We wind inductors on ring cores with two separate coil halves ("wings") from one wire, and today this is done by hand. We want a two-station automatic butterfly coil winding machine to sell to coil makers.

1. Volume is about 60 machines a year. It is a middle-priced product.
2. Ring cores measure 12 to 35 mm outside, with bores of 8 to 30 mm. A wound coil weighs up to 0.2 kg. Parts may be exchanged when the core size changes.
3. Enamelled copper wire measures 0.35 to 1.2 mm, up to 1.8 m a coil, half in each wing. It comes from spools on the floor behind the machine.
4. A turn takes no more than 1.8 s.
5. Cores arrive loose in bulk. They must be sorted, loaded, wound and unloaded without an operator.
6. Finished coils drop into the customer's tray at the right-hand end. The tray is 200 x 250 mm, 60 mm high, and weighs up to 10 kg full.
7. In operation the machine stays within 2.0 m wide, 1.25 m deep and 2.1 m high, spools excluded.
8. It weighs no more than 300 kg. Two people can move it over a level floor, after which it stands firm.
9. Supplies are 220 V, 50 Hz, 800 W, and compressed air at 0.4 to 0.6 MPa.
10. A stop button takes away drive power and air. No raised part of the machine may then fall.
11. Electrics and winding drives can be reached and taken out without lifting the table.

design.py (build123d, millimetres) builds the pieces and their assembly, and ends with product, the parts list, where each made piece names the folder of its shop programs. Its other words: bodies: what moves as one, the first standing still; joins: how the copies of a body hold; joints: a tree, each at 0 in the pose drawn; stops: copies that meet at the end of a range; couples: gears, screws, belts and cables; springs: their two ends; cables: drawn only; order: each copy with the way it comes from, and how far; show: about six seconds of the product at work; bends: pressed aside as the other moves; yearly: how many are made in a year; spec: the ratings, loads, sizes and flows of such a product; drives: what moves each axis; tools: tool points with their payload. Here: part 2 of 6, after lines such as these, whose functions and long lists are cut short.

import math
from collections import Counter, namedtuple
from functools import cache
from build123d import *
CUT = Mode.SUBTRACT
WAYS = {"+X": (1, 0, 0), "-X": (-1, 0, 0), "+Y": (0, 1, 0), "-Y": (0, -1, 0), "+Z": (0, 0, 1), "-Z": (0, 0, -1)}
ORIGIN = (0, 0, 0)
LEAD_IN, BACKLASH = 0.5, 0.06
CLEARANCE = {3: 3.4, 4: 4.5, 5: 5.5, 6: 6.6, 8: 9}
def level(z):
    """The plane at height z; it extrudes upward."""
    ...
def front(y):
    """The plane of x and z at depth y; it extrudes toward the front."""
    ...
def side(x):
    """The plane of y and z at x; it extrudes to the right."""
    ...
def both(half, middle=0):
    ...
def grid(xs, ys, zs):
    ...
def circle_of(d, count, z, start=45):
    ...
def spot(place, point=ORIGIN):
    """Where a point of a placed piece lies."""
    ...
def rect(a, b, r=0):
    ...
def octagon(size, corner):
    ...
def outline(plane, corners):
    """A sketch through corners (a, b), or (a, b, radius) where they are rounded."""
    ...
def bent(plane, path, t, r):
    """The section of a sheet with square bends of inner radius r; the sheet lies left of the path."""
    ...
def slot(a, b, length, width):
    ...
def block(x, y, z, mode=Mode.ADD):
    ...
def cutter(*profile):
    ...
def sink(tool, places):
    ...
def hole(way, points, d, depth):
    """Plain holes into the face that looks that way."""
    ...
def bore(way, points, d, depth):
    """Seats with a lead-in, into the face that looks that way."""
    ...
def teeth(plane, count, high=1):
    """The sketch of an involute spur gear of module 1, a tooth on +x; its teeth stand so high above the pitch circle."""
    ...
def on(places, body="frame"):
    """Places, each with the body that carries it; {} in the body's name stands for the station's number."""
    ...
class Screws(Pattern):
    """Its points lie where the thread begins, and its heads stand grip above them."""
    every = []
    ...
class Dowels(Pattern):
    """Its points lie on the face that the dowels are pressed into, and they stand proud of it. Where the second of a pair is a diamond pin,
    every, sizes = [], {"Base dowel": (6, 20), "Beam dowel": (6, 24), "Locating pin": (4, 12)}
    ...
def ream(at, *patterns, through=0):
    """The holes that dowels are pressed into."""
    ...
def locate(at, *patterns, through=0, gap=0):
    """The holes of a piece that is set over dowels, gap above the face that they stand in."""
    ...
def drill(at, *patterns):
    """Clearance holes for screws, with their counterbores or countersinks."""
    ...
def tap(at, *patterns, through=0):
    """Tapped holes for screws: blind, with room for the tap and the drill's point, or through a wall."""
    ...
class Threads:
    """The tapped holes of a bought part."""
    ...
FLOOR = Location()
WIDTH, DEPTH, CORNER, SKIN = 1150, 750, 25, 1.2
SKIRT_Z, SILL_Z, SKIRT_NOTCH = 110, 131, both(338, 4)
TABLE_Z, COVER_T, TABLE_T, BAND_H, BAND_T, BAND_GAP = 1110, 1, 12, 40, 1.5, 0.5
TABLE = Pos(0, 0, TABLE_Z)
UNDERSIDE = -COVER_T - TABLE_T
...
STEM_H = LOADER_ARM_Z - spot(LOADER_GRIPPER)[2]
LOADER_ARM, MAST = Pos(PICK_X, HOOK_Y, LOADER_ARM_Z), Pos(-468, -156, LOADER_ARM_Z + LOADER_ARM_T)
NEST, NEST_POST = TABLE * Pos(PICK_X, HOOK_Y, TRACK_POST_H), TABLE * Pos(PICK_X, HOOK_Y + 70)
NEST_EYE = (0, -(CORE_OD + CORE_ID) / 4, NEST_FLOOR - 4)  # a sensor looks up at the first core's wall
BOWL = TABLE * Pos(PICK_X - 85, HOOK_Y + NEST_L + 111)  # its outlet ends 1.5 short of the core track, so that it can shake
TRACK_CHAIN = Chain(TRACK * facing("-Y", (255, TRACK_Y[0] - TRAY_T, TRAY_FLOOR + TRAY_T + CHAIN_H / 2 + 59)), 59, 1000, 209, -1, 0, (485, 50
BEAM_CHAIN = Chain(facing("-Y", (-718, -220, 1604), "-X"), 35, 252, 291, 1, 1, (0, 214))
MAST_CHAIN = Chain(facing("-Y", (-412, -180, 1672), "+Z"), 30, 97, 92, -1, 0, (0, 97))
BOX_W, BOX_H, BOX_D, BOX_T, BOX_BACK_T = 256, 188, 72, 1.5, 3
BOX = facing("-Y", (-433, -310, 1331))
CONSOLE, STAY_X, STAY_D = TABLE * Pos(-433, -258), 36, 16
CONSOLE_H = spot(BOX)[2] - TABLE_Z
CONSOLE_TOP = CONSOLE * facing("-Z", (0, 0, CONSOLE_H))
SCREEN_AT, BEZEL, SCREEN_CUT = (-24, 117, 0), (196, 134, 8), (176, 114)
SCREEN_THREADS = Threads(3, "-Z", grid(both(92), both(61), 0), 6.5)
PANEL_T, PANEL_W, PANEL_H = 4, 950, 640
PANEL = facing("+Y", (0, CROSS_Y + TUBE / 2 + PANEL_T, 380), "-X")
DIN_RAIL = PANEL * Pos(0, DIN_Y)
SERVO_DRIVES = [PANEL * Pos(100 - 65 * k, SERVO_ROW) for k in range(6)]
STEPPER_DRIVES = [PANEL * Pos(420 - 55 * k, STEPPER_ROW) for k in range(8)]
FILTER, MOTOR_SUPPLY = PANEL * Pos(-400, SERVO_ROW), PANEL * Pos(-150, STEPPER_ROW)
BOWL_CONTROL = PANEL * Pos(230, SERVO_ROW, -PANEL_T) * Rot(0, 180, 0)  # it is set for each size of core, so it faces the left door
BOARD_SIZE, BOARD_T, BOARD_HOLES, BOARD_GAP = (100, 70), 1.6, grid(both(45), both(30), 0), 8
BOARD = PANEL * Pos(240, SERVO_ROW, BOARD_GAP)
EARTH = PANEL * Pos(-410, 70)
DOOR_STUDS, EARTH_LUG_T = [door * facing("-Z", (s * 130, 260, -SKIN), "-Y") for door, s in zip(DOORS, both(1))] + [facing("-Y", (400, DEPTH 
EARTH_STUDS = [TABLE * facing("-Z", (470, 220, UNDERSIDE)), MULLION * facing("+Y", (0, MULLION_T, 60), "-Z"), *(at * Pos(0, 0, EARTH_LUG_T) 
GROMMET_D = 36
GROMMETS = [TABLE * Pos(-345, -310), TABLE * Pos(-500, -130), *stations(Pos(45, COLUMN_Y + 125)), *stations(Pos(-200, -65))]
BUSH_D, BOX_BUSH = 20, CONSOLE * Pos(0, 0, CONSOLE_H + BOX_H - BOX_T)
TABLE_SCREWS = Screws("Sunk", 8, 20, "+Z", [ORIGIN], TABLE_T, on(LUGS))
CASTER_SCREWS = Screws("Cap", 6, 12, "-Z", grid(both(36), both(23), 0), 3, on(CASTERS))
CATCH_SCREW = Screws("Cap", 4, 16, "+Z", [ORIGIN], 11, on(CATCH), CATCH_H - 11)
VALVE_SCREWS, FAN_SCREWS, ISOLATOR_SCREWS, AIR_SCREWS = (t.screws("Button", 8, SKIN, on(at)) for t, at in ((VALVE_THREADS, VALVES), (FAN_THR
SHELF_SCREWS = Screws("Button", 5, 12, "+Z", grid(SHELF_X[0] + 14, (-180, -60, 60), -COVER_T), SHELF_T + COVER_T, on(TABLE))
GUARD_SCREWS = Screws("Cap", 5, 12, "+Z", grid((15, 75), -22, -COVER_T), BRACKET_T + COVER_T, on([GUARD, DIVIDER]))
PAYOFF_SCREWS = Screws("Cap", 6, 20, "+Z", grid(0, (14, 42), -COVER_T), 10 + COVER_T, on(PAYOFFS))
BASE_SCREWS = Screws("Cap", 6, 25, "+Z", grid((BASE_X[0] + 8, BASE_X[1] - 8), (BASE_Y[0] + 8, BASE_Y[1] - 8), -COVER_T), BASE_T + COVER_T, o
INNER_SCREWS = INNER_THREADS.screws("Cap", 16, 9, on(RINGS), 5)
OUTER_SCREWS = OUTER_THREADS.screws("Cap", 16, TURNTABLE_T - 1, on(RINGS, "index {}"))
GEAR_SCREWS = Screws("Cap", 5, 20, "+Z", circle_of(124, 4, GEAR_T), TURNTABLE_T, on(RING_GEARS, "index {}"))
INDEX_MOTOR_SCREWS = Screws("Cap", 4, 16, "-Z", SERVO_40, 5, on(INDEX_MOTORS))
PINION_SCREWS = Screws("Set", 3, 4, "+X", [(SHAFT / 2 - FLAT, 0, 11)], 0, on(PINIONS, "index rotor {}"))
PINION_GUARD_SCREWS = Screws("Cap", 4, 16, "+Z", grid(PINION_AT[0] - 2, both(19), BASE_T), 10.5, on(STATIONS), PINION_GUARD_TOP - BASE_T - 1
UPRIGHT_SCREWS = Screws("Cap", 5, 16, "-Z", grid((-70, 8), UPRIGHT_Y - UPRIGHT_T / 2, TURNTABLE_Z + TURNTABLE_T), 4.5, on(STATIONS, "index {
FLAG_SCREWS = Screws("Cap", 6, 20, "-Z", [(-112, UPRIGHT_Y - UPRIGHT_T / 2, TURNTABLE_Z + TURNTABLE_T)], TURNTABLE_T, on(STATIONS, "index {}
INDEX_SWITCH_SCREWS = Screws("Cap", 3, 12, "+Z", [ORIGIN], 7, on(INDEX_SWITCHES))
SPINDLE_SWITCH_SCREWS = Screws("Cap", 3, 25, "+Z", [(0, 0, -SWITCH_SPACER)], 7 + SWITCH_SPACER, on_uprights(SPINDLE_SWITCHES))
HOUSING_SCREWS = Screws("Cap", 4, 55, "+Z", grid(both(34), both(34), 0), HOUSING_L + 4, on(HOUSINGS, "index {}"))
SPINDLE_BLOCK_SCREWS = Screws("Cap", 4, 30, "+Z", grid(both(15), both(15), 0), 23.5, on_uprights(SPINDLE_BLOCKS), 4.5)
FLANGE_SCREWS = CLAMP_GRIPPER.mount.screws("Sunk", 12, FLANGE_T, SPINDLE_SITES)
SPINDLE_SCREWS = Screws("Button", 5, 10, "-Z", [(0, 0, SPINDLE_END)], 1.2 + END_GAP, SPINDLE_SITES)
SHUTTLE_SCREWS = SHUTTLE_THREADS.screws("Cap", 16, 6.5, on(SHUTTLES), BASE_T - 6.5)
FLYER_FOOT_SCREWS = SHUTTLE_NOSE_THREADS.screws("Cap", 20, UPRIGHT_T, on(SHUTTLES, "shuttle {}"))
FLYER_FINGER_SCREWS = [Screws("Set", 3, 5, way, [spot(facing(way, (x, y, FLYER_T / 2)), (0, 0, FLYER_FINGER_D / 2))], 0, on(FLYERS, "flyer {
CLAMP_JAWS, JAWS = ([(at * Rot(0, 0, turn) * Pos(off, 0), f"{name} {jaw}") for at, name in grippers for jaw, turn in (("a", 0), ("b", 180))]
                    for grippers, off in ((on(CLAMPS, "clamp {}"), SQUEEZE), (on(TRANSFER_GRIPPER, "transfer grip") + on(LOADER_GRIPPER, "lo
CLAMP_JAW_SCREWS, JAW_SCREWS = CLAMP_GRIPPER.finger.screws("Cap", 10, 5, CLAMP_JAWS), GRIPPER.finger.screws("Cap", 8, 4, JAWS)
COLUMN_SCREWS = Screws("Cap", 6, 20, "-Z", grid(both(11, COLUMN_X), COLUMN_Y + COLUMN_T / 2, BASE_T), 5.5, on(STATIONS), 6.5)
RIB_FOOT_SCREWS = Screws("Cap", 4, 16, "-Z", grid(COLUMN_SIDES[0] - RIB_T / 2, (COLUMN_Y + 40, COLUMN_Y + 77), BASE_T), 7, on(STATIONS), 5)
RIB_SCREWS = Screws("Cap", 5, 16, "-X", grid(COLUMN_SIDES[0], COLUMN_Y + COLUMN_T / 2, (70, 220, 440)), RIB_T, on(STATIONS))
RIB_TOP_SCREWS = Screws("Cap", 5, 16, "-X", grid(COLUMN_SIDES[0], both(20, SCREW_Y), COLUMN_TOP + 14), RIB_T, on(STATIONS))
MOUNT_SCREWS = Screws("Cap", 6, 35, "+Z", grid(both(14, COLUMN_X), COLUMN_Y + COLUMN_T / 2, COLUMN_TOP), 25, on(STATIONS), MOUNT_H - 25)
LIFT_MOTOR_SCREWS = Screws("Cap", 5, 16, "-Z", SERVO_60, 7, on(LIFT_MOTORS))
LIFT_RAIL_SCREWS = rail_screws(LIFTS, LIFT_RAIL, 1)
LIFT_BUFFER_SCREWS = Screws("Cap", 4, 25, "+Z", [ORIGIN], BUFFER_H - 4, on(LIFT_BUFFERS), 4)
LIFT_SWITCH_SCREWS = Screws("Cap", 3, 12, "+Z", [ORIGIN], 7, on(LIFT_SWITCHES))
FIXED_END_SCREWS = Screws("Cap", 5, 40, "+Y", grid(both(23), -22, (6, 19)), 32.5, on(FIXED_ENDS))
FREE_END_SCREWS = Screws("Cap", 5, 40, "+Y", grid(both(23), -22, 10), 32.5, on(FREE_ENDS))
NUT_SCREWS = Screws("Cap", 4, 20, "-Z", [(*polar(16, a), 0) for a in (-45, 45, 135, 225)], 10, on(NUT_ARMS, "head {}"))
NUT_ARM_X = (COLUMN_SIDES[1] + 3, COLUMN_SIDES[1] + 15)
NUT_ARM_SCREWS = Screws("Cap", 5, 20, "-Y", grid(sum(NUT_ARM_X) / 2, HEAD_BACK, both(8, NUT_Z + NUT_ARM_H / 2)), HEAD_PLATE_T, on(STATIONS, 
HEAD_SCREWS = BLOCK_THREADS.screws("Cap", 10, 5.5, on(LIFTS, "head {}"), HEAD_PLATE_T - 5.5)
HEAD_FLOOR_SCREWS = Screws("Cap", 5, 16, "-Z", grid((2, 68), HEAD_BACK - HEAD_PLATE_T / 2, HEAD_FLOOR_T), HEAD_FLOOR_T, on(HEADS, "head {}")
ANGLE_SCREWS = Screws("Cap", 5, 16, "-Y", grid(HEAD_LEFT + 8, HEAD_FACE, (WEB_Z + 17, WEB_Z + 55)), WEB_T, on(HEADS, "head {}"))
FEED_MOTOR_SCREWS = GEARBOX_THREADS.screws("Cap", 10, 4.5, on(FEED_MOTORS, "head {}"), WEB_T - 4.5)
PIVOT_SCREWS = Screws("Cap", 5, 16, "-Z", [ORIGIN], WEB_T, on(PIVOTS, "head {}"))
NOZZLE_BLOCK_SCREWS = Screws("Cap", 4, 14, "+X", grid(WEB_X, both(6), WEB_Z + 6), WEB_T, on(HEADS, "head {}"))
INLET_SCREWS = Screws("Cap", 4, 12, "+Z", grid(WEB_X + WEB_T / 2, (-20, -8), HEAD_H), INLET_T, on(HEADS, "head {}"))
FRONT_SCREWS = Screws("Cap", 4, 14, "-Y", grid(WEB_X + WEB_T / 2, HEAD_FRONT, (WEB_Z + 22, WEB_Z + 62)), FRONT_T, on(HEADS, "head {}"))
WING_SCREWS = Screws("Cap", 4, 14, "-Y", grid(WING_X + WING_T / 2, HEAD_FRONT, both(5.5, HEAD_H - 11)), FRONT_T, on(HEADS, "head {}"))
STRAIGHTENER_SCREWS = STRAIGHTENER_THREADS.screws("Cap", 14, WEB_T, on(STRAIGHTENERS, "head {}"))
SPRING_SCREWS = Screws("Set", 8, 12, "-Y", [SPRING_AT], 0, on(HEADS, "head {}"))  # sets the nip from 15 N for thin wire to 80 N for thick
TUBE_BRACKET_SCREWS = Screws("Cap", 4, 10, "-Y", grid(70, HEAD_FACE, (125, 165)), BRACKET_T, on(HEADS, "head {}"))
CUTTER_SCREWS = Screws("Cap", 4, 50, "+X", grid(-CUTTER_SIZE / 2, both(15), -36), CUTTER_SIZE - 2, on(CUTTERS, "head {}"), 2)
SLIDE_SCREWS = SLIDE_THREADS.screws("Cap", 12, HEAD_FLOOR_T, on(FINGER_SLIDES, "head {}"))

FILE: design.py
FINGER_SCREWS = SLIDE_TABLE_THREADS.screws("Button", 8, FINGER_T, on(FINGER_SLIDES, "finger {}"))
SENSOR_SCREWS = Screws("Set", 3, 8, "-Y", [(SENSOR_X - HEAD_FLOOR_T / 2 * math.tan(math.radians(SENSOR_TILT)), -SENSOR_D / 2, HEAD_FLOOR_T / 2)], 0, on(HEADS, "head {}"))
NEST_SENSOR_SCREW = Screws("Set", 3, 8, "-X", [(-SENSOR_D / 2, NEST_EYE[1], NEST_EYE[2] / 2)], 0, on(NEST))
CROSSBEAM_SCREWS = Screws("Cap", 5, 16, "+Y", grid(both(12, COLUMN_X), MOUNT_Y[1], COLUMN_TOP + 27), BEAM_T, on(STATIONS))
POST_CAP_SCREWS = Screws("Cap", 4, 20, "-Z", [ORIGIN], 8, on(POST_CAP), 5)
CLIP_SCREWS = Screws("Cap", 3, 10, "+X", grid(16, both(10), -6), 4, on(POST_CAP))
POST_FEET = [CENTRE_POST, LAMP_POST, CONSOLE_TOP]
POST_FOOT_SCREWS = Screws("Cap", 5, 25, "+Z", grid(both(20), 0, -COVER_T), POST_FOOT_T + COVER_T, on(POST_FEET[:2]))
BOX_SCREWS = Screws("Cap", 5, 25, "+Z", grid(both(20), 0, -BOX_T), POST_FOOT_T + BOX_T, on(CONSOLE_TOP))
POST_SCREWS = Screws("Set", 5, 5, "-Y", [(0, -POST_D / 2, POST_FOOT_T / 2)], 0, on([*POST_FEET, CONSOLE, POST_CAP * Pos(0, 0, -POST_CAP_H)]))
LAMP = LAMP_POST * Pos(0, 0, LAMP_Z)
LAMP_THREAD = Threads(4, "-Y", [(0, -21.5, 8)], 9)
LAMP_SCREW = Screws("Set", 4, 8, "-Y", [(0, -POST_D / 2, 8)], 0, on(LAMP))
HOOK_MOTOR_SCREWS = Screws("Cap", 5, 16, "-Z", SERVO_60, 7, on(HOOK.motors))
HOOK_BEAM_SCREWS = Screws("Sunk", 6, 25, "+Z", grid((-12, 22, 70), HOOK_OUT + HOOK.beam_t / 2, HOOK_BEAM_TOP), BEAM_HEAD_T, on(STATIONS))
BEAM_HEAD_SCREWS = Screws("Cap", 6, 20, "-Z", grid((HOOK_BEAM_Y[0] - 14, HOOK_BEAM_Y[1] + 14), HOOK_OUT + HOOK.beam_t, UNDERSIDE), BEAM_HEAD_T, on(STATIONS))
BRACE_SCREWS = Screws("Cap", 5, 12, "+Y", grid(both(25), 0, 30), BRACKET_T, on(BRACES))
BRACE_FOOT_SCREWS = Screws("Cap", 6, 16, "+Z", grid(both(25), CROSS_Y - spot(BRACES[0])[1], -SKIN), BRACKET_T + SKIN, on(BRACES))
CHUTE_SCREWS = Screws("Button", 4, 10, "-Y", grid((-150, 210, 570), HOOK_BEAM_Y[0], -HOOK.beam_t / 2), CHUTE_T, on(HOOK.places))
HOOK_ROD_SCREWS = Screws("Cap", 3, 25, "-Z", grid(both(12), 0, HOOK_OUT - RIB_SEAT), 20, on(HOOK.places, "hook {}"), HOOK_OUT - RIB_SEAT - 20 - BLOCK_H)
HOOK_SCREWS = Screws("Set", 3, 4, "-X", [(HOOK_FLAT - HOOK_D / 2, 0, HOOK_ROD_L - HOOK_GRIP + 4)], 0, on(HOOK_RODS, "hook {}"))
TRACK_FOOT_SCREWS = Screws("Cap", 6, 20, "+Z", grid(both(30), 0, -COVER_T), 10 + COVER_T, on([*TRACK_POSTS, NEST_POST]))
TRACK_SCREWS = Screws("Cap", 5, 25, "+Z", grid(0, both(12), TRACK_POST_H), 16, on([*TRACK_POSTS, NEST_POST]), 14)
GUSSET_SCREWS = Screws("Cap", 5, 16, "-Y", grid(0, -20, (TRACK_POST_H - 24, TRACK_POST_H - 48)), 6, on(TRACK_POSTS[2]))
TRANSFER_MOTOR_SCREWS = STEPPER_THREADS.screws("Button", 12, -TRANSFER.motor_z, on(TRANSFER.motors))
TRAY_SCREWS = Screws("Button", 4, 10, "-Y", grid((-740, -458, -118, 178), TRACK_Y[0], -12), TRAY_T, on(TRACK))
HANGER_SCREWS = Screws("Cap", 4, 12, "+Y", grid((350, 410), TRACK_Y[1], -11), BRACKET_T, on(TRACK))
END_CAP_X, END_CAP_Y, END_CAP_H = (TRANSFER.rail[1] + 1, TRACK_X[1] - 2), (TRACK_Y[0], 11), 17
END_CAP_SCREWS = Screws("Cap", 4, 16, "+Z", grid((END_CAP_X[0] + 10, END_CAP_X[1] - 10), sum(END_CAP_Y) / 2, 0), 10, on(TRACK), END_CAP_H - 10)
END_PLATE_SCREWS = Screws("Button", 4, 10, "-X", grid(TRACK_X[0], 0, (-6, -16)), BRACKET_T, on(TRACK))
# Short screws close the spare threads for accessories in the faces of track, motor mounts, crossbeam and heads.
TRACK_FACE_SCREWS = Screws("Button", 4, 6, "-Y", [(420, TRACK_Y[0], -TRANSFER.beam_t / 2)], 0, on(TRACK))
MOUNT_FACE_SCREWS = Screws("Button", 4, 6, "-Y", [(COLUMN_X + 22, MOUNT_Y[0], COLUMN_TOP + 38)], 0, on(STATIONS))
BEAM_FACE_SCREWS = Screws("Button", 4, 6, "-Y", [*grid((198, 217), MOUNT_Y[1], BEAM_Z[1] - 13), (198, MOUNT_Y[1], BEAM_Z[0] + 13)], 0, on(STATIONS[0]))
FRONT_FACE_SCREWS = Screws("Button", 4, 6, "-Y", [(-68, HEAD_FRONT - FRONT_T, HEAD_H - 12), (54, HEAD_FRONT - FRONT_T, 125)], 0, on(HEADS, "head {}"))
STATION_SENSOR_SCREWS = Screws("Cap", 3, 16, "+Z", grid(both(23), 0, 0), 10, on(STATION_SENSORS), STATION_SENSOR[2] - 10)
REACH_SCREWS = Screws("Cap", 4, 25, "-Y", grid(both(17), TWIN_T / 2, (-66, -126)), TWIN_T - 4, on(REACH, "transfer"), 4)
NOSE_PLATE_SCREWS = NOSE_THREADS.screws("Button", 12, 6, on(REACH, "reach"))
SEAT_SCREWS = Screws("Button", 4, 12, "+Y", grid(TRANSFER_GRIPPER_AT[0] + SEAT_T / 2, REACH_NOSE, both(5, TRANSFER_GRIPPER_AT[2])), 6, on(TRACK, "reach"))
TRANSFER_GRIPPER_SCREWS = GRIPPER.mount.screws("Cap", 16, SEAT_T, on(TRANSFER_GRIPPER, "reach"))
CHAIN_BRACKET_Y = TRACK_Y[0] - TRAY_T + 6
CHAIN_BRACKET_SCREWS = Screws("Cap", 4, 16, "-Y", grid((45, 70), CHAIN_BRACKET_Y, BLOCK_H + CARRIAGE_T / 2), 6, on(TRACK, "transfer"))
TRACK_CHAIN_SCREWS = [TRACK_CHAIN.screws(0, 8, TRAY_T, "frame"), TRACK_CHAIN.screws(1, 8, 0, "transfer")]
BEAM_CHAIN_SCREWS = [BEAM_CHAIN.screws(0, 10, 0, "frame"), BEAM_CHAIN.screws(1, 50, 40, "traverse")]
MAST_CHAIN_SCREWS = [MAST_CHAIN.screws(0, 10, 0, "traverse"), MAST_CHAIN.screws(1, 20, 12, "loader lift")]
LOADER_FOOT_SCREWS = Screws("Cap", 6, 25, "+Z", grid(both(65), (14, 40), -COVER_T), LOADER_FOOT_T + COVER_T, on(LOADER_POST))
LOADER_POST_SCREWS = Screws("Cap", 6, 20, "-Z", grid((-50, 0, 50), -LOADER_POST_T / 2, LOADER_FOOT_T), 5.5, on(LOADER_POST), 6.5)
LOADER_BEAM_SCREWS = Screws("Cap", 6, 16, "-Z", grid((-85, -10), (16, 55), -TRAVERSE.beam_t), 5.5, on(BEAM), 6.5)
TRAVERSE_MOTOR_SCREWS = STEPPER_THREADS.screws("Cap", 45, TRAVERSE.motor_z + TRAVERSE.beam_t + BRACKET_T, on(TRAVERSE.motors))
LOADER_LIFT_SCREWS = Screws("Cap", 4, 25, "-Y", grid(both(17), TWIN_T / 2, (-160, -210)), TWIN_T - 4, on(LOADER_LIFT, "traverse"), 4)
LOADER_ARM_SCREWS = NOSE_THREADS.screws("Cap", 16, LOADER_ARM_T, on(LOADER_LIFT, "loader lift"))
MAST_SCREWS = Screws("Cap", 5, 20, "-Z", grid(both(9), -MAST_T / 2, 0), LOADER_ARM_T, on(MAST, "loader lift"))
LOADER_GRIPPER_SCREWS = GRIPPER.mount.screws("Cap", 25, STEM_H + LOADER_ARM_T, on(LOADER_GRIPPER, "loader lift"))
BOWL_SCREWS = Screws("Cap", 6, 16, "+Z", circle_of(216, 4, -COVER_T, 0), 6 + COVER_T, on(BOWL))
CONSOLE_SCREWS = Screws("Cap", 6, 25, "+Z", grid(both(54), 0, -COVER_T), POST_FOOT_T + COVER_T, on(CONSOLE))
STAY_FOOT_SCREWS = Screws("Cap", 6, 20, "-Z", grid(both(STAY_X), 0, POST_FOOT_T), 7, on(CONSOLE), 7)
STAY_SCREWS = Screws("Cap", 6, 12, "+Z", grid(both(STAY_X), 0, CONSOLE_H), BOX_T, on(CONSOLE))
SCREEN_SCREWS = SCREEN_THREADS.screws("Button", 6, BOX_T, on(BOX * Pos(SCREEN_AT)))
BOX_BACK_SCREWS = [Screws("Button", 3, 6, way, grid(s * (BOX_W / 2 - BOX_T), (30, BOX_H - 30), 14 - BOX_D), BOX_T, on(BOX)) for way, s in (("-X", -1), ("+X", 1))]
PANEL_SCREWS = Screws("Cap", 6, 16, "+Z", grid(both(PANEL_LEG_X), (30, PANEL_H - 30), -PANEL_T), PANEL_T, on(PANEL))
HATCH_SCREWS = Screws("Button", 5, 8, "+Y", [(x, y + CLINCH_SHANK, z) for x, y, z in HATCH_NUTS], 2 * SKIN - CLINCH_SHANK, on(FLOOR))
DIN_SCREWS = Screws("Button", 4, 6, "+Z", grid((-390, -270, 30, 390), 0, 0), 1, on(DIN_RAIL))
SERVO_DRIVE_SCREWS = Screws("Button", 4, 6, "+Z", grid(0, both(82), 0), 2, on(SERVO_DRIVES))
STEPPER_DRIVE_SCREWS = Screws("Button", 4, 6, "+Z", grid(0, both(62), 0), 2, on([*STEPPER_DRIVES, FILTER, BOWL_CONTROL]))
MOTOR_SUPPLY_SCREWS = Screws("Button", 4, 6, "+Z", grid(both(114), both(40), 0), 2, on(MOTOR_SUPPLY))
BOARD_SCREWS = Screws("Cap", 3, 14, "+Z", [(x, y, -BOARD_GAP) for x, y, _ in BOARD_HOLES], BOARD_T + BOARD_GAP, on(BOARD))
EARTH_SCREWS = Screws("Cap", 4, 12, "+Z", grid(both(25), 0, 0), 8, on(EARTH))
TABLE_EARTH_SCREW, FRAME_EARTH_SCREW = (Screws("Cap", 5, length, "+Z", [ORIGIN], 2 * EARTH_LUG_T, on(at)) for at, length in zip(EARTH_STUDS, (12, 8)))

# ---------------------------------------------------------------- dowels under all that must line up on the core
BASE_DOWELS = Dowels("Base dowel", "+Z", grid(-100, (BASE_Y[0] + 15, BASE_Y[1] - 15), -COVER_T), 11, on(STATIONS), "Base diamond pin")
LOADER_FOOT_DOWELS = Dowels("Base dowel", "+Z", grid(both(45), 27, -COVER_T), 11, on(LOADER_POST), "Base diamond pin")
BEAM_DOWELS = Dowels("Beam dowel", "+Z", grid((5, 56), HOOK_OUT + HOOK.beam_t / 2, HOOK_BEAM_TOP), BEAM_HEAD_T + 6, on(STATIONS), "Beam diamond pin")
TRACK_FOOT_PINS = Dowels("Locating pin", "+Z", [(30 * s, 13 * s, -COVER_T) for s in both(1)], 6, on([*TRACK_POSTS, NEST_POST]), "Diamond pin")
TRACK_PINS = Dowels("Locating pin", "+Z", [(0, 0, TRACK_POST_H)], 5, on([*TRACK_POSTS[::2], NEST_POST]))
LOADER_POST_PINS = Dowels("Locating pin", "+Z", grid(both(25), -LOADER_POST_T / 2, LOADER_FOOT_T), 6, on(LOADER_POST), "Diamond pin")
UPRIGHT_PINS = Dowels("Locating pin", "+Z", grid((-10, -92), UPRIGHT_Y - UPRIGHT_T / 2, TURNTABLE_Z + TURNTABLE_T), 6, on(STATIONS, "index {}"), "Diamond pin")
COLUMN_PINS = Dowels("Locating pin", "+Z", grid(both(24, COLUMN_X), COLUMN_Y + COLUMN_T / 2, BASE_T), 6, on(STATIONS), "Diamond pin")
SHUTTLE_PINS = Dowels("Locating pin", "+Z", grid(0, (22, 74), 0), 6, on(SHUTTLES), "Diamond pin")
FLYER_PINS = Dowels("Locating pin", "-Y", grid(both(10, 2), 0, 30), 6, on(SHUTTLES, "shuttle {}"), "Diamond pin")
RAIL_PINS = Dowels("Locating pin", "+Z", grid((-95, 565), -RAIL_SIZE / 2 - 2, 0), 4, on(HOOK.places))  # the hook's rail is pushed against them
DIAMOND_PINS = {s.diamond: (s.d, s.length, s.proud) for s in Dowels.every if s.diamond}
DIAMOND_PLAY, DIAMOND_LAND, DIAMOND_FLANK = 0.06, 1, 30  # the head is so much under its H7 hole, and bears on two lands
DIAMOND_PRESS = 0.02  # the r6 shank is so much over its H7 hole, and keeps the lands from turning

TABLE_DOWELS = (BASE_DOWELS, LOADER_FOOT_DOWELS, TRACK_FOOT_PINS)
TABLE_FIXINGS = (SHELF_SCREWS, GUARD_SCREWS, PAYOFF_SCREWS, BASE_SCREWS, POST_FOOT_SCREWS, TRACK_FOOT_SCREWS, LOADER_FOOT_SCREWS, BOWL_SCREWS, CONSOLE_SCREWS)
BELT_AXES = (HOOK, TRANSFER, TRAVERSE)


# ================================================================ cabinet
def tube(length, high):
    """Rectangular steel tube along x, about its middle."""
    extrude(outline(side(-length / 2), rect(both(TUBE / 2), both(high / 2), TUBE_R)), length)
    extrude(outline(side(-length / 2), rect(both(TUBE / 2 - TUBE_WALL), both(high / 2 - TUBE_WALL), TUBE_R - TUBE_WALL)), length, mode=CUT)


def make_rear_rail():
    with BuildPart() as p:
        tube(LONG_RAIL, RAIL_H)
    return p.part


def make_door_rail():
    with BuildPart() as p:
        tube(LONG_RAIL, RAIL_H)
        hole("+Z", grid([spot(pair[0])[0] for pair in HINGES], HINGE_IN - DEPTH / 2 + RAIL_Y, RAIL_H / 2), 5.2, RAIL_H)  # the doors' pivots run here
    return p.part


def make_side_rail():
    with BuildPart() as p:
        tube(SHORT_RAIL, RAIL_H)
    return p.part


def make_cross_rail():
    with BuildPart() as p:
        tube(CROSS_RAIL, RAIL_H)
        sink(cutter((RIVET_NUT_D / 2, 0), (RIVET_NUT_D / 2, -TUBE_WALL)), BRACE_FOOT_SCREWS.seen_from(Pos(0, CROSS_Y, RAIL_LEVELS[0])))
    return p.part


def make_leg():
    with BuildPart() as p:
        tube(LEG, TUBE)
    return p.part


UPRIGHT_TUBE = Pos(0, 0, LEG / 2) * Rot(0, -90, 0)
PANEL_LEGS = [Pos(x, CROSS_Y, FRAME_BOTTOM) * UPRIGHT_TUBE for x in both(PANEL_LEG_X)]


def make_panel_leg():
    with BuildPart() as p:
        tube(LEG, TUBE)
        sink(cutter((RIVET_NUT_D / 2, 0), (RIVET_NUT_D / 2, -TUBE_WALL)), PANEL_SCREWS.seen_from(PANEL_LEGS))
    return p.part


def make_table_lug():
    with BuildPart() as p:
        extrude(outline(level(-LUG_T), rect(both(LUG / 2), both(LUG / 2), 2)), LUG_T)
        tap(LUGS, TABLE_SCREWS, through=LUG_T)
    return p.part


def make_foot_plate():
    with BuildPart() as p:
        extrude(outline(level(0), rect((-48, 165), both(42), 4)), PAD_T)
        tap(PADS[-1], CASTER_SCREWS, through=PAD_T)
        hole("+Z", [(FOOT_X - CASTER_X, 0, PAD_T)], 17.5, PAD_T)
    return p.part


def make_floor():
    with BuildPart() as p:
        extrude(outline(level(0), rect(both(CROSS_RAIL / 2 + 15), both(SHORT_RAIL / 2 - 0.5), 2)), SKIN)
        for x, y, _ in map(spot, SEAM_LEGS + PANEL_LEGS):
            extrude(outline(level(0), rect(both(TUBE / 2 + 0.5, x), both(TUBE / 2 + 0.5, y), 2)), SKIN, mode=CUT)
        drill(Pos(0, 0, FRAME_BOTTOM), BRACE_FOOT_SCREWS)
    return p.part


def skin(s):
    """Half of the cabinet's jacket: the front (-1) or the back (1), with half of each side."""
    x, y = s * WIDTH / 2, s * DEPTH / 2
    extrude(bent(level(SKIRT_Z), [(x, 0), (x, y), (-x, y), (-x, 0)], SKIN, CORNER - SKIN), FRAME_TOP - SKIRT_Z)
    block(SKIRT_NOTCH, sorted((y, y - s * SKIN)), (SKIRT_Z, SILL_Z), CUT)


def make_front_skin():
    with BuildPart() as p:
        skin(-1)
        block(OPENING, (-DEPTH / 2, -INSIDE_Y), (DOOR_Z - DOOR_GAP, DOOR_Z + DOOR_H + DOOR_GAP), CUT)
        drill(FLOOR, VALVE_SCREWS)
    return p.part


def make_rear_skin():
    with BuildPart() as p:
        skin(1)
        fan_x, _, fan_z = spot(FAN)
        for k in range(-4, 5):
            extrude(outline(front(DEPTH / 2), slot(fan_x, fan_z + 11 * k, 2 * round(math.sqrt(56 ** 2 - (11 * k) ** 2)), 7)), SKIN, mode=CUT)
        for at, d in ((MAINS, 16.2), (AIR_HOLE, BUSH_D)):
            hole("+Y", [(spot(at)[0], DEPTH / 2, spot(at)[2])], d, SKIN)
        hole("-X", [spot(ISOLATOR)], 12, SKIN)
        extrude(outline(front(DEPTH / 2), rect(HATCH_X, HATCH_Z, 5)), SKIN, mode=CUT)
        hole("-Y", HATCH_NUTS, CLINCH_D, SKIN)
        drill(FLOOR, FAN_SCREWS, ISOLATOR_SCREWS, AIR_SCREWS)
    return p.part


def make_rear_hatch():
    """The electrics are wired, reset and taken out through the opening that it covers."""
    with BuildPart() as p:
        extrude(outline(front(DEPTH / 2 + SKIN), rect(*((a - HATCH_LAP, b + HATCH_LAP) for a, b in (HATCH_X, HATCH_Z)), 8)), SKIN)
        drill(FLOOR, HATCH_SCREWS)
    return p.part


def pan(x, y, depth, t):
    """A sheet at z = 0 with a flange turned down on each side."""
    extrude(bent(front(y[1] - 2 * t), [(x[1], -depth), (x[1], 0), (x[0], 0), (x[0], -depth)], t, t), y[1] - y[0] - 4 * t)
    extrude(bent(side(x[0] + 2 * t), [(y[1], -depth), (y[1], 0), (y[0], 0), (y[0], -depth)], t, t), x[1] - x[0] - 4 * t)


@cache
def louvre():
    """The hood of one louvre, open toward -y."""
    l, w, h = LOUVRE_L / 2, LOUVRE_W / 2, LOUVRE_H  # its ends have the straight slopes of a stock louvre tool
    with BuildPart() as p:
        extrude(outline(side(-l), [(-w, 0), (w, 0), (-w, h)]), LOUVRE_L)
        extrude(outline(front(w), [(-l, 0), (l, 0), (l - h, h), (h - l, h)]), LOUVRE_W, mode=Mode.INTERSECT)
    return p.part


LOUVRES = grid(both(LOUVRE_X), [LOUVRE_Y + k * LOUVRE_PITCH for k in range(LOUVRE_ROWS)], 0)


def door(s, louvres=True):
    with BuildPart() as p:
        pan(both(DOOR_W / 2), (0, DOOR_H), DOOR_T, SKIN)
        hole("-Y", [(s * HINGE_X, 0, -HINGE_IN)], CLINCH_D, DOOR_H)
        if s > 0:
            hole("+Z", [LOCK_AT], LOCK_D + 0.2, SKIN)
        if louvres:
            with Locations(*LOUVRES):
                add(louvre())
            sink(louvre(), [Pos(x, y, -SKIN) for x, y, _ in LOUVRES])
    return p.part


def make_left_door():
    return door(-1)


def make_right_door():
    return door(1)


def make_door_tongue():
    """Reaches from the left door behind the right one, so that one lock holds both."""
    with BuildPart() as p:
        extrude(outline(level(-DOOR_T - TONGUE_T), rect(TONGUE_X, TONGUE_Y, 4)), TONGUE_T)
    return p.part


def make_mullion():
    with BuildPart() as p:
        extrude(outline(front(MULLION_T), rect(both(MULLION_W / 2), (0, LEG))), MULLION_T)
        tap(MULLION, CATCH_SCREW, FRAME_EARTH_SCREW, through=MULLION_T)
    return p.part


def table_openings(z, t):
    hole("+Z", [(*spot(at)[:2], z) for at in (*STATIONS, *GROMMETS)], GROMMET_D, t)
    hole("+Z", [(*spot(at)[:2], z) for at in (CONSOLE, LAMP_POST)], 20, t)
    for x, y, _ in map(spot, INDEX_MOTORS):
        extrude(outline(level(z - t), rect(both(24, x), (y - 40, y + 24), 6)), t, mode=CUT)


def make_table_plate():
    with BuildPart() as p:
        extrude(outline(level(UNDERSIDE), rect(both(WIDTH / 2), both(DEPTH / 2), CORNER)), TABLE_T)
        table_openings(-COVER_T, TABLE_T)
        ream(TABLE, *TABLE_DOWELS, through=TABLE_T)
        locate(TABLE, BEAM_DOWELS, through=TABLE_T, gap=BEAM_HEAD_T)
        drill(TABLE, TABLE_SCREWS)
        tap(TABLE, *TABLE_FIXINGS, BEAM_HEAD_SCREWS, TABLE_EARTH_SCREW, through=TABLE_T)
    return p.part


def make_table_cover():
    with BuildPart() as p:
        extrude(outline(level(-COVER_T), rect(both(WIDTH / 2 + BAND_GAP), both(DEPTH / 2 + BAND_GAP), CORNER + BAND_GAP)), COVER_T)
        table_openings(0, COVER_T)
        for s in TABLE_DOWELS:
            hole("-Z", [spot(seat) for seat in s.seen_from(TABLE)], CLEARANCE[s.d], COVER_T)
        drill(TABLE, *TABLE_FIXINGS)
    return p.part


def make_table_band():
    x, y = WIDTH / 2 + BAND_GAP + BAND_T, DEPTH / 2 + BAND_GAP + BAND_T
    with BuildPart() as p:
        extrude(bent(level(-BAND_H), [(-x, 0), (-x, -y), (x, -y), (x, 0)], BAND_T, CORNER + BAND_GAP), BAND_H)
    return p.part


def make_shelf():
    with BuildPart() as p:
        extrude(outline(level(0), [(SHELF_X[0], SHELF_Y[0], 2), (SHELF_X[1], SHELF_Y[0], 20), (SHELF_X[1], SHELF_Y[1], 20), (SHELF_X[0], SHELF_Y[1], 2)]), SHELF_T)
        drill(TABLE, SHELF_SCREWS)
    return p.part


def make_shelf_band():
    x = WIDTH / 2 + BAND_GAP + BAND_T + 0.2
    with BuildPart() as p:
        extrude(bent(level(SHELF_T - SHELF_H), [(x, SHELF_Y[0]), (SHELF_X[1], SHELF_Y[0]), (SHELF_X[1], SHELF_Y[1]), (x, SHELF_Y[1])], BAND_T, 20 - BAND_T), SHELF_H - SHELF_T)
    return p.part


def standing_bracket(foot_w, corners):
    """An upright of sheet whose foot is bent to the front; the corners give its outline above the bend."""
    rise = 2 * BRACKET_T + 4
    extrude(bent(side(0), [(-34, 0), (0, 0), (0, rise)], BRACKET_T, BRACKET_T), foot_w)
    extrude(outline(front(0), [(0, rise), *corners]), BRACKET_T)


def make_guard():
    with BuildPart() as p:
        standing_bracket(SHELF_X[0] - GUARD.position.X - 1, [(235, 10, 3), (235, 88, 5), (0, 88, 5)])
        drill(GUARD, GUARD_SCREWS)
    return p.part


def make_divider():
    with BuildPart() as p:
        standing_bracket(90, [(90, 10), (100, 20), (135, 20, 3), (135, 168, 3), (64, 168, 3), (64, 197, 8), (44, 197, 8), (38, 165, 6), (14, 156, 10), (0, 135, 10)])
        hole("-Y", [(54, -BRACKET_T, 186), (90, -BRACKET_T, 155)], 8.5, BRACKET_T)  # for hose ties
        drill(DIVIDER, GUARD_SCREWS)
    return p.part


def make_payoff_arm():
    with BuildPart() as p:
        extrude(outline(level(0), rect(both(15), (0, PAYOFF_L), 8)), 10)
        hole("+Z", [(0, PAYOFF_L - 16, 10)], EYELET_D, 10)
        drill(PAYOFFS, PAYOFF_SCREWS)
    return p.part


def make_electric_panel():
    with BuildPart() as p:
        extrude(outline(level(-PANEL_T), rect(both(PANEL_W / 2), (0, PANEL_H), 5)), PANEL_T)
        drill(PANEL, PANEL_SCREWS)
        tap(PANEL, DIN_SCREWS, SERVO_DRIVE_SCREWS, STEPPER_DRIVE_SCREWS, MOTOR_SUPPLY_SCREWS, BOARD_SCREWS, EARTH_SCREWS, through=PANEL_T)
    return p.part


def make_brake_board():
    with BuildPart() as p:
        extrude(outline(level(0), rect(both(BOARD_SIZE[0] / 2), both(BOARD_SIZE[1] / 2))), BOARD_T)
        hole("-Z", BOARD_HOLES, 3.2, BOARD_T)
    return p.part


# ================================================================ index table and turnover unit
def make_station_base():
    corners, lobe, right = rect(BASE_X, BASE_Y, 4), (FLYER_BACK - 4, FLYER_BACK + SHUTTLE_L + 4), FLYER_FOOT[1] + 5
    with BuildPart() as p:
        extrude(outline(level(0), [*corners[:2], (BASE_X[1], lobe[0], 12), (right, lobe[0], 4), (right, lobe[1], 4), (BASE_X[1], lobe[1], 12), *corners[2:]]), BASE_T)
        bore("+Z", [(0, 0, BASE_T)], RING_BORE, BASE_T)
        bore("-Z", [PINION_AT], INDEX_PILOT, BASE_T)
        locate(STATIONS, BASE_DOWELS, through=BASE_T, gap=COVER_T)
        ream(STATIONS, COLUMN_PINS, SHUTTLE_PINS, through=BASE_T)
        drill(STATIONS, BASE_SCREWS, INNER_SCREWS, COLUMN_SCREWS, RIB_FOOT_SCREWS, SHUTTLE_SCREWS)
        tap(STATIONS, INDEX_MOTOR_SCREWS, INDEX_SWITCH_SCREWS, PINION_GUARD_SCREWS, through=BASE_T)
    return p.part


GUIDE_R = RING_BORE / 2 - 0.02
GUIDE_OUTSIDE = [(GUIDE_R - LEAD_IN, UNDERSIDE), (GUIDE_R, UNDERSIDE + LEAD_IN), (GUIDE_R, BASE_T), (29, BASE_T), (29, RING_Z), (GUIDE_R, RING_Z), (GUIDE_R, GUIDE_TOP - LEAD_IN), (GUIDE_R - LEAD_IN, GUIDE_TOP)]
GUIDE_INSIDE = [(12.5, UNDERSIDE), (10, UNDERSIDE + 12), (10, GUIDE_TOP - BRUSH_H), (BRUSH_D / 2, GUIDE_TOP - BRUSH_H), (BRUSH_D / 2, GUIDE_TOP - LEAD_IN), (BRUSH_D / 2 + LEAD_IN, GUIDE_TOP)]


def turned(outside, inside=None):
    """A body of revolution about z; both profiles run upward."""
    inside = inside or [(0, outside[0][1]), (0, outside[-1][1])]
    revolve(outline(Plane.XZ, [*outside, *inside[::-1]]), Axis.Z)


def plain_bore(d, z):
    return [(d / 2 + LEAD_IN, z[0]), (d / 2, z[0] + LEAD_IN), (d / 2, z[1] - LEAD_IN), (d / 2 + LEAD_IN, z[1])]


def make_hook_guide():
    """Pilots the roller ring, spaces it off the base, funnels hook and wire, and carries the brush that centres and brakes the tail."""
    with BuildPart() as p:
        turned(GUIDE_OUTSIDE, GUIDE_INSIDE)
        hole("+Z", [(x, y, RING_Z) for x, y, _ in INNER_THREADS.points], CLEARANCE[4], RING_Z - BASE_T)
    return p.part


RING_SEAT = RING_OD + 0.04


def make_ring_gear():
    with BuildPart() as p:
        extrude(teeth(level(0), RING_TEETH), GEAR_T)
        bore("+Z", [(0, 0, GEAR_T)], RING_SEAT, GEAR_T)
        tap(RING_GEARS, GEAR_SCREWS, through=GEAR_T)
    return p.part


PINION_OUTSIDE = [(7, PINION_Z[0]), (7.5, PINION_Z[0] + LEAD_IN), (7.5, PINION_Z[1]), (PINION_TEETH / 2 + 1, PINION_Z[1]), (PINION_TEETH / 2 + 1, PINION_Z[2])]
PINION_INSIDE = plain_bore(SHAFT, PINION_Z[::2])


def keyway(d, z):
    """In a hub, opposite its set screw."""
    width, _, depth = KEYS[d]
    block((-d / 2 - depth, 0), both(width / 2), z, CUT)


def make_pinion(keyed=True):
    with BuildPart() as p:
        turned(PINION_OUTSIDE, PINION_INSIDE)
        extrude(teeth(level(0), PINION_TEETH), PINION_Z[2], mode=Mode.INTERSECT)
        tap(PINIONS, PINION_SCREWS, through=6)
        if keyed:
            keyway(SHAFT, PINION_Z[::2])
    return p.part


PINION_ROOM_H = PINION_Z[2] + 1 - BASE_T


def make_pinion_guard():
    """Closes the gears' nip from outside and from above."""
    with BuildPart() as p:
        extrude(outline(level(BASE_T), rect(PINION_GUARD_X, both(26), 3)), PINION_GUARD_TOP - BASE_T)
        hole("-Z", [(PINION_AT[0], 0, BASE_T)], PINION_ROOM, PINION_ROOM_H)
        drill(STATIONS, PINION_GUARD_SCREWS)
    return p.part


def make_turntable():
    r = TURNTABLE_R
    with BuildPart() as p:
        extrude(outline(level(TURNTABLE_Z), [(-122, -92, 4), (30, -92, 10), (72, -50, 30), (72, r, 72), (-r, r, r), (-r, -45, 15), (-122, -68, 6)]), TURNTABLE_T)
        bore("-Z", [(0, 0, TURNTABLE_Z)], RING_SEAT, 1)
        hole("+Z", [(0, 0, TURNTABLE_Z + TURNTABLE_T)], 66, TURNTABLE_T)
        drill(STATIONS, OUTER_SCREWS, GEAR_SCREWS, UPRIGHT_SCREWS, FLAG_SCREWS)
        ream(STATIONS, UPRIGHT_PINS, through=TURNTABLE_T)
    return p.part


def spindle_seats(motor, y):
    """An upright's holes for spindle and home switch, and the slots in which its motor tensions the belt; y is the face that the motor lies on."""
    way, (x, _, z) = "+Y" if y > 0 else "-Y", spot(motor)
    lean = math.degrees(math.atan2(CORE_Z - z, -x))
    with BuildSketch(front(y)) as slots:
        with Locations((x, z)):
            SlotCenterToCenter(2 * TAKE_UP, STEPPER_PILOT + 0.3, rotation=lean)
        with Locations(*[(x + a, z + b) for a, b, _ in STEPPER_THREADS.points]):
            SlotCenterToCenter(2 * TAKE_UP, MOTOR_SLOT, rotation=lean)
    extrude(slots.sketch, UPRIGHT_T, both=True, mode=CUT)
    bore(way, [(0, y, CORE_Z)], SPINDLE_BEARING[2], BEARING_PILOT)
    hole(way, [(0, y, CORE_Z)], BEARING_SHOULDER, UPRIGHT_T)
    tap(STATIONS, SPINDLE_BLOCK_SCREWS, SPINDLE_SWITCH_SCREWS, through=UPRIGHT_T)


def make_upright():
    foot, (left, right), (low, top) = TURNTABLE_Z + TURNTABLE_T, both(HOUSING / 2, TURN_MOTOR_X), both(HOUSING / 2, TURN_MOTOR_Z)
    with BuildPart() as p:
        extrude(outline(front(UPRIGHT_Y), [(-122, foot), (22, foot), (22, CORE_Z + 22, 4), (right, CORE_Z + 22, 9), (right, top, 8), (left, top, 8), (left, low - 6, 8), (-122, low - 30, 20)]), UPRIGHT_T)
        spindle_seats(STATIONS[0].inverse() * TURN_MOTORS[0], UPRIGHT_FRONT)
        tap(STATIONS, HOUSING_SCREWS, through=UPRIGHT_T)
        tap(STATIONS, UPRIGHT_SCREWS, FLAG_SCREWS)
        locate(STATIONS, UPRIGHT_PINS)
    return p.part


def make_motor_housing():
    with BuildPart() as p:
        extrude(outline(level(0), octagon(HOUSING, 4)), HOUSING_L)
        extrude(outline(level(0), rect(both(32), both(32), 9)), HOUSING_L, mode=CUT)
        drill(HOUSINGS, HOUSING_SCREWS)
        hole("-X", [(-HOUSING / 2, -10, HOUSING_L / 2)], PLUG_D, HOUSING / 2)  # for the motor's lead
        hole("+Y", [PLUG_AT], PLUG_D, HOUSING / 2)
    return p.part


def make_housing_plate():
    with BuildPart() as p:
        extrude(outline(level(HOUSING_L), octagon(HOUSING, 4)), 4)
        extrude(outline(level(HOUSING_L), rect(both(30), both(30), 8)), 4, mode=CUT)
        drill(HOUSINGS, HOUSING_SCREWS)
    return p.part


def make_spindle_block():
    with BuildPart() as p:
        extrude(outline(level(0), rect(both(21), both(21), 3)), 28)
        bore("-Z", [ORIGIN], SPINDLE_BEARING[2], SPINDLE_SPAN + SPINDLE_BEARING[3] - BEARING_PILOT)
        hole("-Z", [ORIGIN], BEARING_SHOULDER, 28)
        drill(SPINDLE_BLOCKS, SPINDLE_BLOCK_SCREWS)
    return p.part


SPACER_L, OUTER_SPACER, INNER_SPACER = SPINDLE_SPAN - SPINDLE_BEARING[3], (24, 27.9), (12.1, 16)  # bore and outside


def spacer_profiles(size, stock=0):
    inner, outer, top = size[0] / 2, size[1] / 2, SPACER_L + stock
    return [(outer - 0.3, 0), (outer, 0.3), (outer, SPACER_L - 0.3), (outer - 0.3 - stock, top)], [(inner, 0), (inner, top)]


def make_bearing_spacer():
    with BuildPart() as p:
        turned(*spacer_profiles(OUTER_SPACER))
    return p.part


def make_inner_spacer():
    """Takes the end screw's force past the balls. It is ground as a pair with the outer spacer, a hundredth shorter, which preloads the bearings."""
    with BuildPart() as p:
        turned(*spacer_profiles(INNER_SPACER))
    return p.part


SPINDLE_R = 6.99
SPINDLE_OUTSIDE = [(5.5, SPINDLE_END), (6, SPINDLE_END + LEAD_IN), (6, SPINDLE_SHOULDER), (6.7, SPINDLE_SHOULDER), (SPINDLE_R, SPINDLE_SHOULDER + 0.3), (SPINDLE_R, -FLANGE_T),
                   (FLANGE_R - LEAD_IN, -FLANGE_T), (FLANGE_R, LEAD_IN - FLANGE_T), (FLANGE_R, -LEAD_IN), (FLANGE_R - LEAD_IN, 0)]
SPINDLE_FLAT = both(4, TURN_BELT_Y + GRIPPER_REACH)

def make_spindle():
    with BuildPart() as p:
        turned(SPINDLE_OUTSIDE)
        block(both(SPINDLE_R), (SPINDLE_R - FLAT, SPINDLE_R), SPINDLE_FLAT, CUT)
        block(both(FLANGE_R), (FLANGE_R - FLANGE_FLAT, FLANGE_R), (-FLANGE_T, 0), CUT)
        drill(CLAMPS, FLANGE_SCREWS)
        tap(CLAMPS, SPINDLE_SCREWS)
    return p.part


JAW_FACE, JAW_STEP, JAW_BORE = CORE_H / 2 - SQUEEZE, GRIPPER_REACH - CORE_OD / 2, GRIPPER_REACH - CORE_ID / 2
JAW_W, JAW_MOUTH, CHANNEL_FLOOR, CHANNEL_TAPER = 9, 0.5, JAW_FACE + 0.7, 10


def channel_walls(x):
    """The inner and outer radius of a clamp jaw's channel at a depth; both walls touch the ring's rounded edges."""
    a = math.radians(CHANNEL_TAPER)
    grow = CORE_EDGE / math.cos(a) - CORE_EDGE - (x - JAW_FACE + CORE_EDGE) * math.tan(a)
    return CORE_ID / 2 - grow, CORE_OD / 2 + grow


def make_clamp_jaw(channel=True):
    """Its curved channel wedges on the ring's wall without play, on walls of 4.75 to 5.9. The taper is too steep for the wire's pull to prise it open."""
    top, lip = CLAMP_GRIPPER.top, JAW_BORE + 3.4
    with BuildPart() as p:
        extrude(outline(front(JAW_W / 2), [(JAW_MOUTH, top), (31, top), (31, top + 5), (10, top + 5, 1.6), (10, JAW_STEP + 3), (CHANNEL_FLOOR + 2, lip, 1), (JAW_MOUTH, lip)]), JAW_W)
        if channel:
            walls = [[(x, GRIPPER_REACH - r) for r in channel_walls(x)] for x in (0, CHANNEL_FLOOR)]
            revolve(outline(Plane.XZ, walls[0] + walls[1][::-1]), Axis((0, 0, GRIPPER_REACH), WAYS["+X"]), mode=CUT)
        drill(CLAMP_JAWS[0][0], CLAMP_JAW_SCREWS)
    return p.part


def make_flyer_upright():
    (left, right), (low, top), nose, foot = FLYER_FOOT, both(22, CORE_Z), -SWITCH_R - 7.5, BASE_T + 6
    with BuildPart() as p:
        extrude(outline(front(FLYER_BACK), [(left, foot, 2), (right, foot, 2), (right, 118, 10), (112, 156, 10), (left, 156, 8), (82, 132, 8), (36, 132, 10), (22, top, 4), (-22, top, 4), (nose, CORE_Z + 7, 4),
                                            (nose, CORE_Z - 7, 4), (-22, low, 4), (30, low, 20), (66, 62, 8), (left, 62, 10)]), UPRIGHT_T)
        spindle_seats(STATIONS[0].inverse() * FLYER_MOTORS[0], FLYER_BACK)
        hole("+Y", [(102, FLYER_BACK, 141)], 14, UPRIGHT_T)  # for a hose tie
        drill(STATIONS, FLYER_FOOT_SCREWS)
        locate(STATIONS, FLYER_PINS, through=UPRIGHT_T)
    return p.part


def make_flyer_arm():
    r, ((ax, ay, _), (bx, by, _)) = FLANGE_R, FLYER_FINGER_AT
    with BuildPart() as p:
        extrude(outline(level(0), [(-r, -r, r), (r, -r, r), (r, 20, 10), (bx + 9, by - 10, 10), (bx + 9, by + 9, 6), (10, ay + 9, 20), (ax - 9, ay + 9, 6), (ax - 9, ay - 20, 10), (-r, 18, 10)]), FLYER_T)
        bore("+Z", [(x, y, FLYER_T) for x, y, _ in FLYER_FINGER_AT], FLYER_FINGER_D, FLYER_T)
        tap(FLYERS, FLANGE_SCREWS, through=FLYER_T)
        tap(FLYERS, *FLYER_FINGER_SCREWS, through=7)
    return p.part


GROOVE_Z = FLYER_Y - SHUTTLE_STROKE + GROOVE_PAST
FINGER_GROOVE = [(FINGER_R, GROOVE_Z - 8), (3.2, GROOVE_Z), (FINGER_R, GROOVE_Z + 4.6)]
FINGER_OUTSIDE = [(2.5, 0), (FLYER_FINGER_D / 2 - 0.01, LEAD_IN), (FLYER_FINGER_D / 2 - 0.01, FLYER_T), (5, FLYER_T), (5, GROOVE_Z - 13), (FINGER_R, GROOVE_Z - 10), (FINGER_R, GROOVE_Z + 5.2), (FINGER_R - 0.3, GROOVE_Z + 5.5)]


def make_flyer_finger():
    """Its polished groove gathers the tail and keeps it on the line of the hook's throat."""
    with BuildPart() as p:
        turned([*FINGER_OUTSIDE[:-2], FINGER_GROOVE[0], (*FINGER_GROOVE[1], GROOVE_R), FINGER_GROOVE[2], *FINGER_OUTSIDE[-2:]])
    return p.part


# ================================================================ columns
def make_column():
    with BuildPart() as p:
        extrude(outline(front(COLUMN_BACK), rect(COLUMN_SIDES, (BASE_T, COLUMN_TOP))), COLUMN_T)
        tap(STATIONS, LIFT_RAIL_SCREWS, LIFT_BUFFER_SCREWS, through=COLUMN_T)
        tap(STATIONS, FIXED_END_SCREWS, FREE_END_SCREWS, COLUMN_SCREWS, RIB_SCREWS, MOUNT_SCREWS)
        locate(STATIONS, COLUMN_PINS)
    return p.part


def make_column_rib():
    with BuildPart() as p:
        extrude(outline(side(COLUMN_SIDES[0] - RIB_T), [(COLUMN_Y, BASE_T), (COLUMN_Y + 90, BASE_T), (COLUMN_Y + 90, 200, 50), (MOUNT_Y[1], 300, 50), (MOUNT_Y[1], COLUMN_TOP + 44, 4), (COLUMN_Y, COLUMN_TOP + 44, 4)]), RIB_T)
        drill(STATIONS, RIB_SCREWS, RIB_TOP_SCREWS)
        tap(STATIONS, RIB_FOOT_SCREWS)
        tap(STATIONS, LIFT_SWITCH_SCREWS, through=RIB_T)
    return p.part


MOUNTS = stations(Pos(COLUMN_X, SCREW_Y, COLUMN_TOP))


def make_motor_mount():
    with BuildPart() as p:
        extrude(outline(level(0), rect(both(COLUMN_W / 2), [y - SCREW_Y for y in MOUNT_Y])), MOUNT_H)
        bore("+Z", [(0, 0, MOUNT_H)], SERVO_PILOT, 4)
        hole("+Z", [(0, 0, MOUNT_H)], 36, MOUNT_H)
        hole("+X", grid(COLUMN_W / 2, COUPLING_SCREW_Y, [COUPLING_Z - COLUMN_TOP + z for z in COUPLING_HUBS]), 9, COLUMN_W / 2 - 10)  # in line with the coupling's two screws
        drill(MOUNTS, MOUNT_SCREWS)
        tap(MOUNTS, LIFT_MOTOR_SCREWS, RIB_TOP_SCREWS, CROSSBEAM_SCREWS, MOUNT_FACE_SCREWS)
    return p.part


def make_nut_arm():
    (inner, outer), nose = [x - COLUMN_X for x in NUT_ARM_X], HEAD_BACK - SCREW_Y
    with BuildPart() as p:
        extrude(outline(level(0), [(inner, nose), (outer, nose), (outer, 19, 10), (-18, 19, 4), (-18, -19, 4), (inner, -19, 6.5)]), NUT_ARM_H)
        bore("-Z", [ORIGIN], 24, NUT_ARM_H)
        tap(NUT_ARMS, NUT_SCREWS, NUT_ARM_SCREWS)
    return p.part


def make_crossbeam():
    with BuildPart() as p:
        extrude(outline(front(MOUNT_Y[1] + BEAM_T), rect((COLUMN_SIDES[0], STATION_PITCH + COLUMN_SIDES[1]), BEAM_Z, 3)), BEAM_T)
        drill(STATIONS, CROSSBEAM_SCREWS)
        tap(STATIONS, POST_CAP_SCREWS)
        tap(STATIONS, BEAM_FACE_SCREWS, through=BEAM_T)
    return p.part


def post(length):
    with BuildPart() as p:
        turned(*([(r, 0), (r, length)] for r in (POST_D / 2, POST_D / 2 - POST_WALL)))
    return p.part


POST_SOCKET = POST_D + 0.2


def make_centre_post():
    return post(BEAM_Z[0] - 13)


def make_lamp_post():
    return post(LAMP_Z + 16)


def make_console_post():
    return post(CONSOLE_H)


def make_post_foot():
    with BuildPart() as p:
        extrude(outline(level(0), rect(both(27), both(18), 2)), POST_FOOT_T)
        bore("+Z", [(0, 0, POST_FOOT_T)], POST_SOCKET, POST_FOOT_T)
        drill(CENTRE_POST, POST_FOOT_SCREWS)
        tap(CENTRE_POST, POST_SCREWS, through=8)
    return p.part


def make_post_cap():
    with BuildPart() as p:
        extrude(outline(level(-POST_CAP_H), rect(both(16), both(18), 2)), POST_CAP_H)
        bore("-Z", [(0, 0, -POST_CAP_H)], POST_SOCKET, POST_CAP_H - 13)
        drill(POST_CAP, POST_CAP_SCREWS)
        tap(POST_CAP, POST_SCREWS, through=8)
        tap(POST_CAP, CLIP_SCREWS)
    return p.part


def make_cable_clip():
    """Reaches round the crossbeam and holds the lead on top of it."""
    top, gap = BEAM_Z[1] - BEAM_Z[0], BEAM_T / 2 + 0.5
    with BuildPart() as p:
        extrude(outline(side(16), [(-22, -14, 3), (16, -14, 3), (16, -0.5), (-gap, -0.5), (-gap, top + 9, 2), (30, top + 9), (30, top + 16, 2), (-22, top + 16, 5)]), 4)
        drill(POST_CAP, CLIP_SCREWS)
    return p.part


# ================================================================ heads
def make_head_plate():
    with BuildPart() as p:
        extrude(outline(front(HEAD_BACK), rect((HEAD_LEFT, NUT_ARM_X[1] + 2), (HEAD_FLOOR_T, HEAD_H))), HEAD_PLATE_T)
        drill(HEADS, HEAD_SCREWS, NUT_ARM_SCREWS)
        tap(HEADS, ANGLE_SCREWS, TUBE_BRACKET_SCREWS, through=HEAD_PLATE_T)
        tap(HEADS, HEAD_FLOOR_SCREWS)
    return p.part


def make_head_floor():
    right = NUT_ARM_X[1] + 2
    with BuildPart() as p:
        extrude(outline(level(0), [(-37, -17, 6), (8, -17, 10), (20, -36, 4), (right, -36, 3), (right, HEAD_BACK, 3), (HEAD_LEFT, HEAD_BACK, 3), (HEAD_LEFT, 66, 10), (-37, 44, 6)]), HEAD_FLOOR_T)
        sink(cutter((5, HEAD_FLOOR_T), (3.5, HEAD_FLOOR_T - 1.5), (3.5, 0)), [Location()])  # funnels the wire and passes the hook's tip
        sink(cutter((SENSOR_SEAT / 2, 2 * HEAD_FLOOR_T), (SENSOR_SEAT / 2, -HEAD_FLOOR_T)), [HEADS[0].inverse() * CORE_SENSORS[0]])
        drill(HEADS, HEAD_FLOOR_SCREWS, SLIDE_SCREWS)
        tap(HEADS, CUTTER_SCREWS, through=HEAD_FLOOR_T)
        tap(HEADS, SENSOR_SCREWS, through=12)
    return p.part


ANGLE_SECTION = [(WEB_X + WEB_T, HEAD_FACE), (HEAD_LEFT, HEAD_FACE), (HEAD_LEFT, HEAD_FACE - WEB_T), (WEB_X, HEAD_FACE - WEB_T), (WEB_X, HEAD_FRONT), (WEB_X + WEB_T, HEAD_FRONT)]


def make_feed_angle():
    with BuildPart() as p:
        extrude(outline(level(WEB_Z), ANGLE_SECTION), HEAD_H - WEB_Z)
        bore("+X", [(WEB_X + WEB_T, ROLLER_R, FEED_Z)], GEARBOX_PILOT, WEB_T)
        drill(HEADS, ANGLE_SCREWS, FEED_MOTOR_SCREWS, PIVOT_SCREWS, NOZZLE_BLOCK_SCREWS, STRAIGHTENER_SCREWS)
        tap(HEADS, FRONT_SCREWS, INLET_SCREWS)
    return p.part


def make_inlet_plate():
    """Holds the end of the wire's liner over the rollers' nip."""
    with BuildPart() as p:
        extrude(outline(level(HEAD_H), [(-6, 6, 4), (-6, -6, 4), (WEB_X - 2, -26, 3), (WEB_X + WEB_T + 2, -26, 3), (WEB_X + WEB_T + 2, 6, 3)]), INLET_T)
        hole("+Z", [(0, 0, HEAD_H + INLET_T)], LINER_HOLE, INLET_T)
        drill(HEADS, INLET_SCREWS)
    return p.part


def make_front_plate():
    # the inside corners keep the cutter's radius
    low = HEAD_H - 22
    with BuildPart() as p:
        extrude(outline(front(HEAD_FRONT), [(WING_X - 2, low, 1), (3, low, 3.5), (3, WEB_Z, 2), (62, WEB_Z, 2), (62, 132, 2), (46, 132, 3.5), (46, HEAD_H, 2), (WING_X - 2, HEAD_H, 1)]), FRONT_T)
        hole("-Y", [(44, HEAD_FRONT - FRONT_T, 96)], 9, FRONT_T)  # for a hose tie
        drill(HEADS, FRONT_SCREWS, WING_SCREWS)
        tap(HEADS, SPRING_SCREWS, through=FRONT_T + SPRING_RANGE)
        tap(HEADS, FRONT_FACE_SCREWS, through=FRONT_T)
    return p.part


GEAR_SEAT, FEED_GEAR_Z = 16, (4, 13)
ROLLER_OUTSIDE = [(7.5, -13), (8, -12.5), (8, -4), (ROLLER_R - 0.5, -4), (ROLLER_R, -3.5), (ROLLER_R, 3.5), (ROLLER_R - 0.5, 4), (GEAR_SEAT / 2 - 0.015, 4), (GEAR_SEAT / 2 - 0.015, 12.5), (7.5, 13), (5.2, 13), (5.2, 14)]
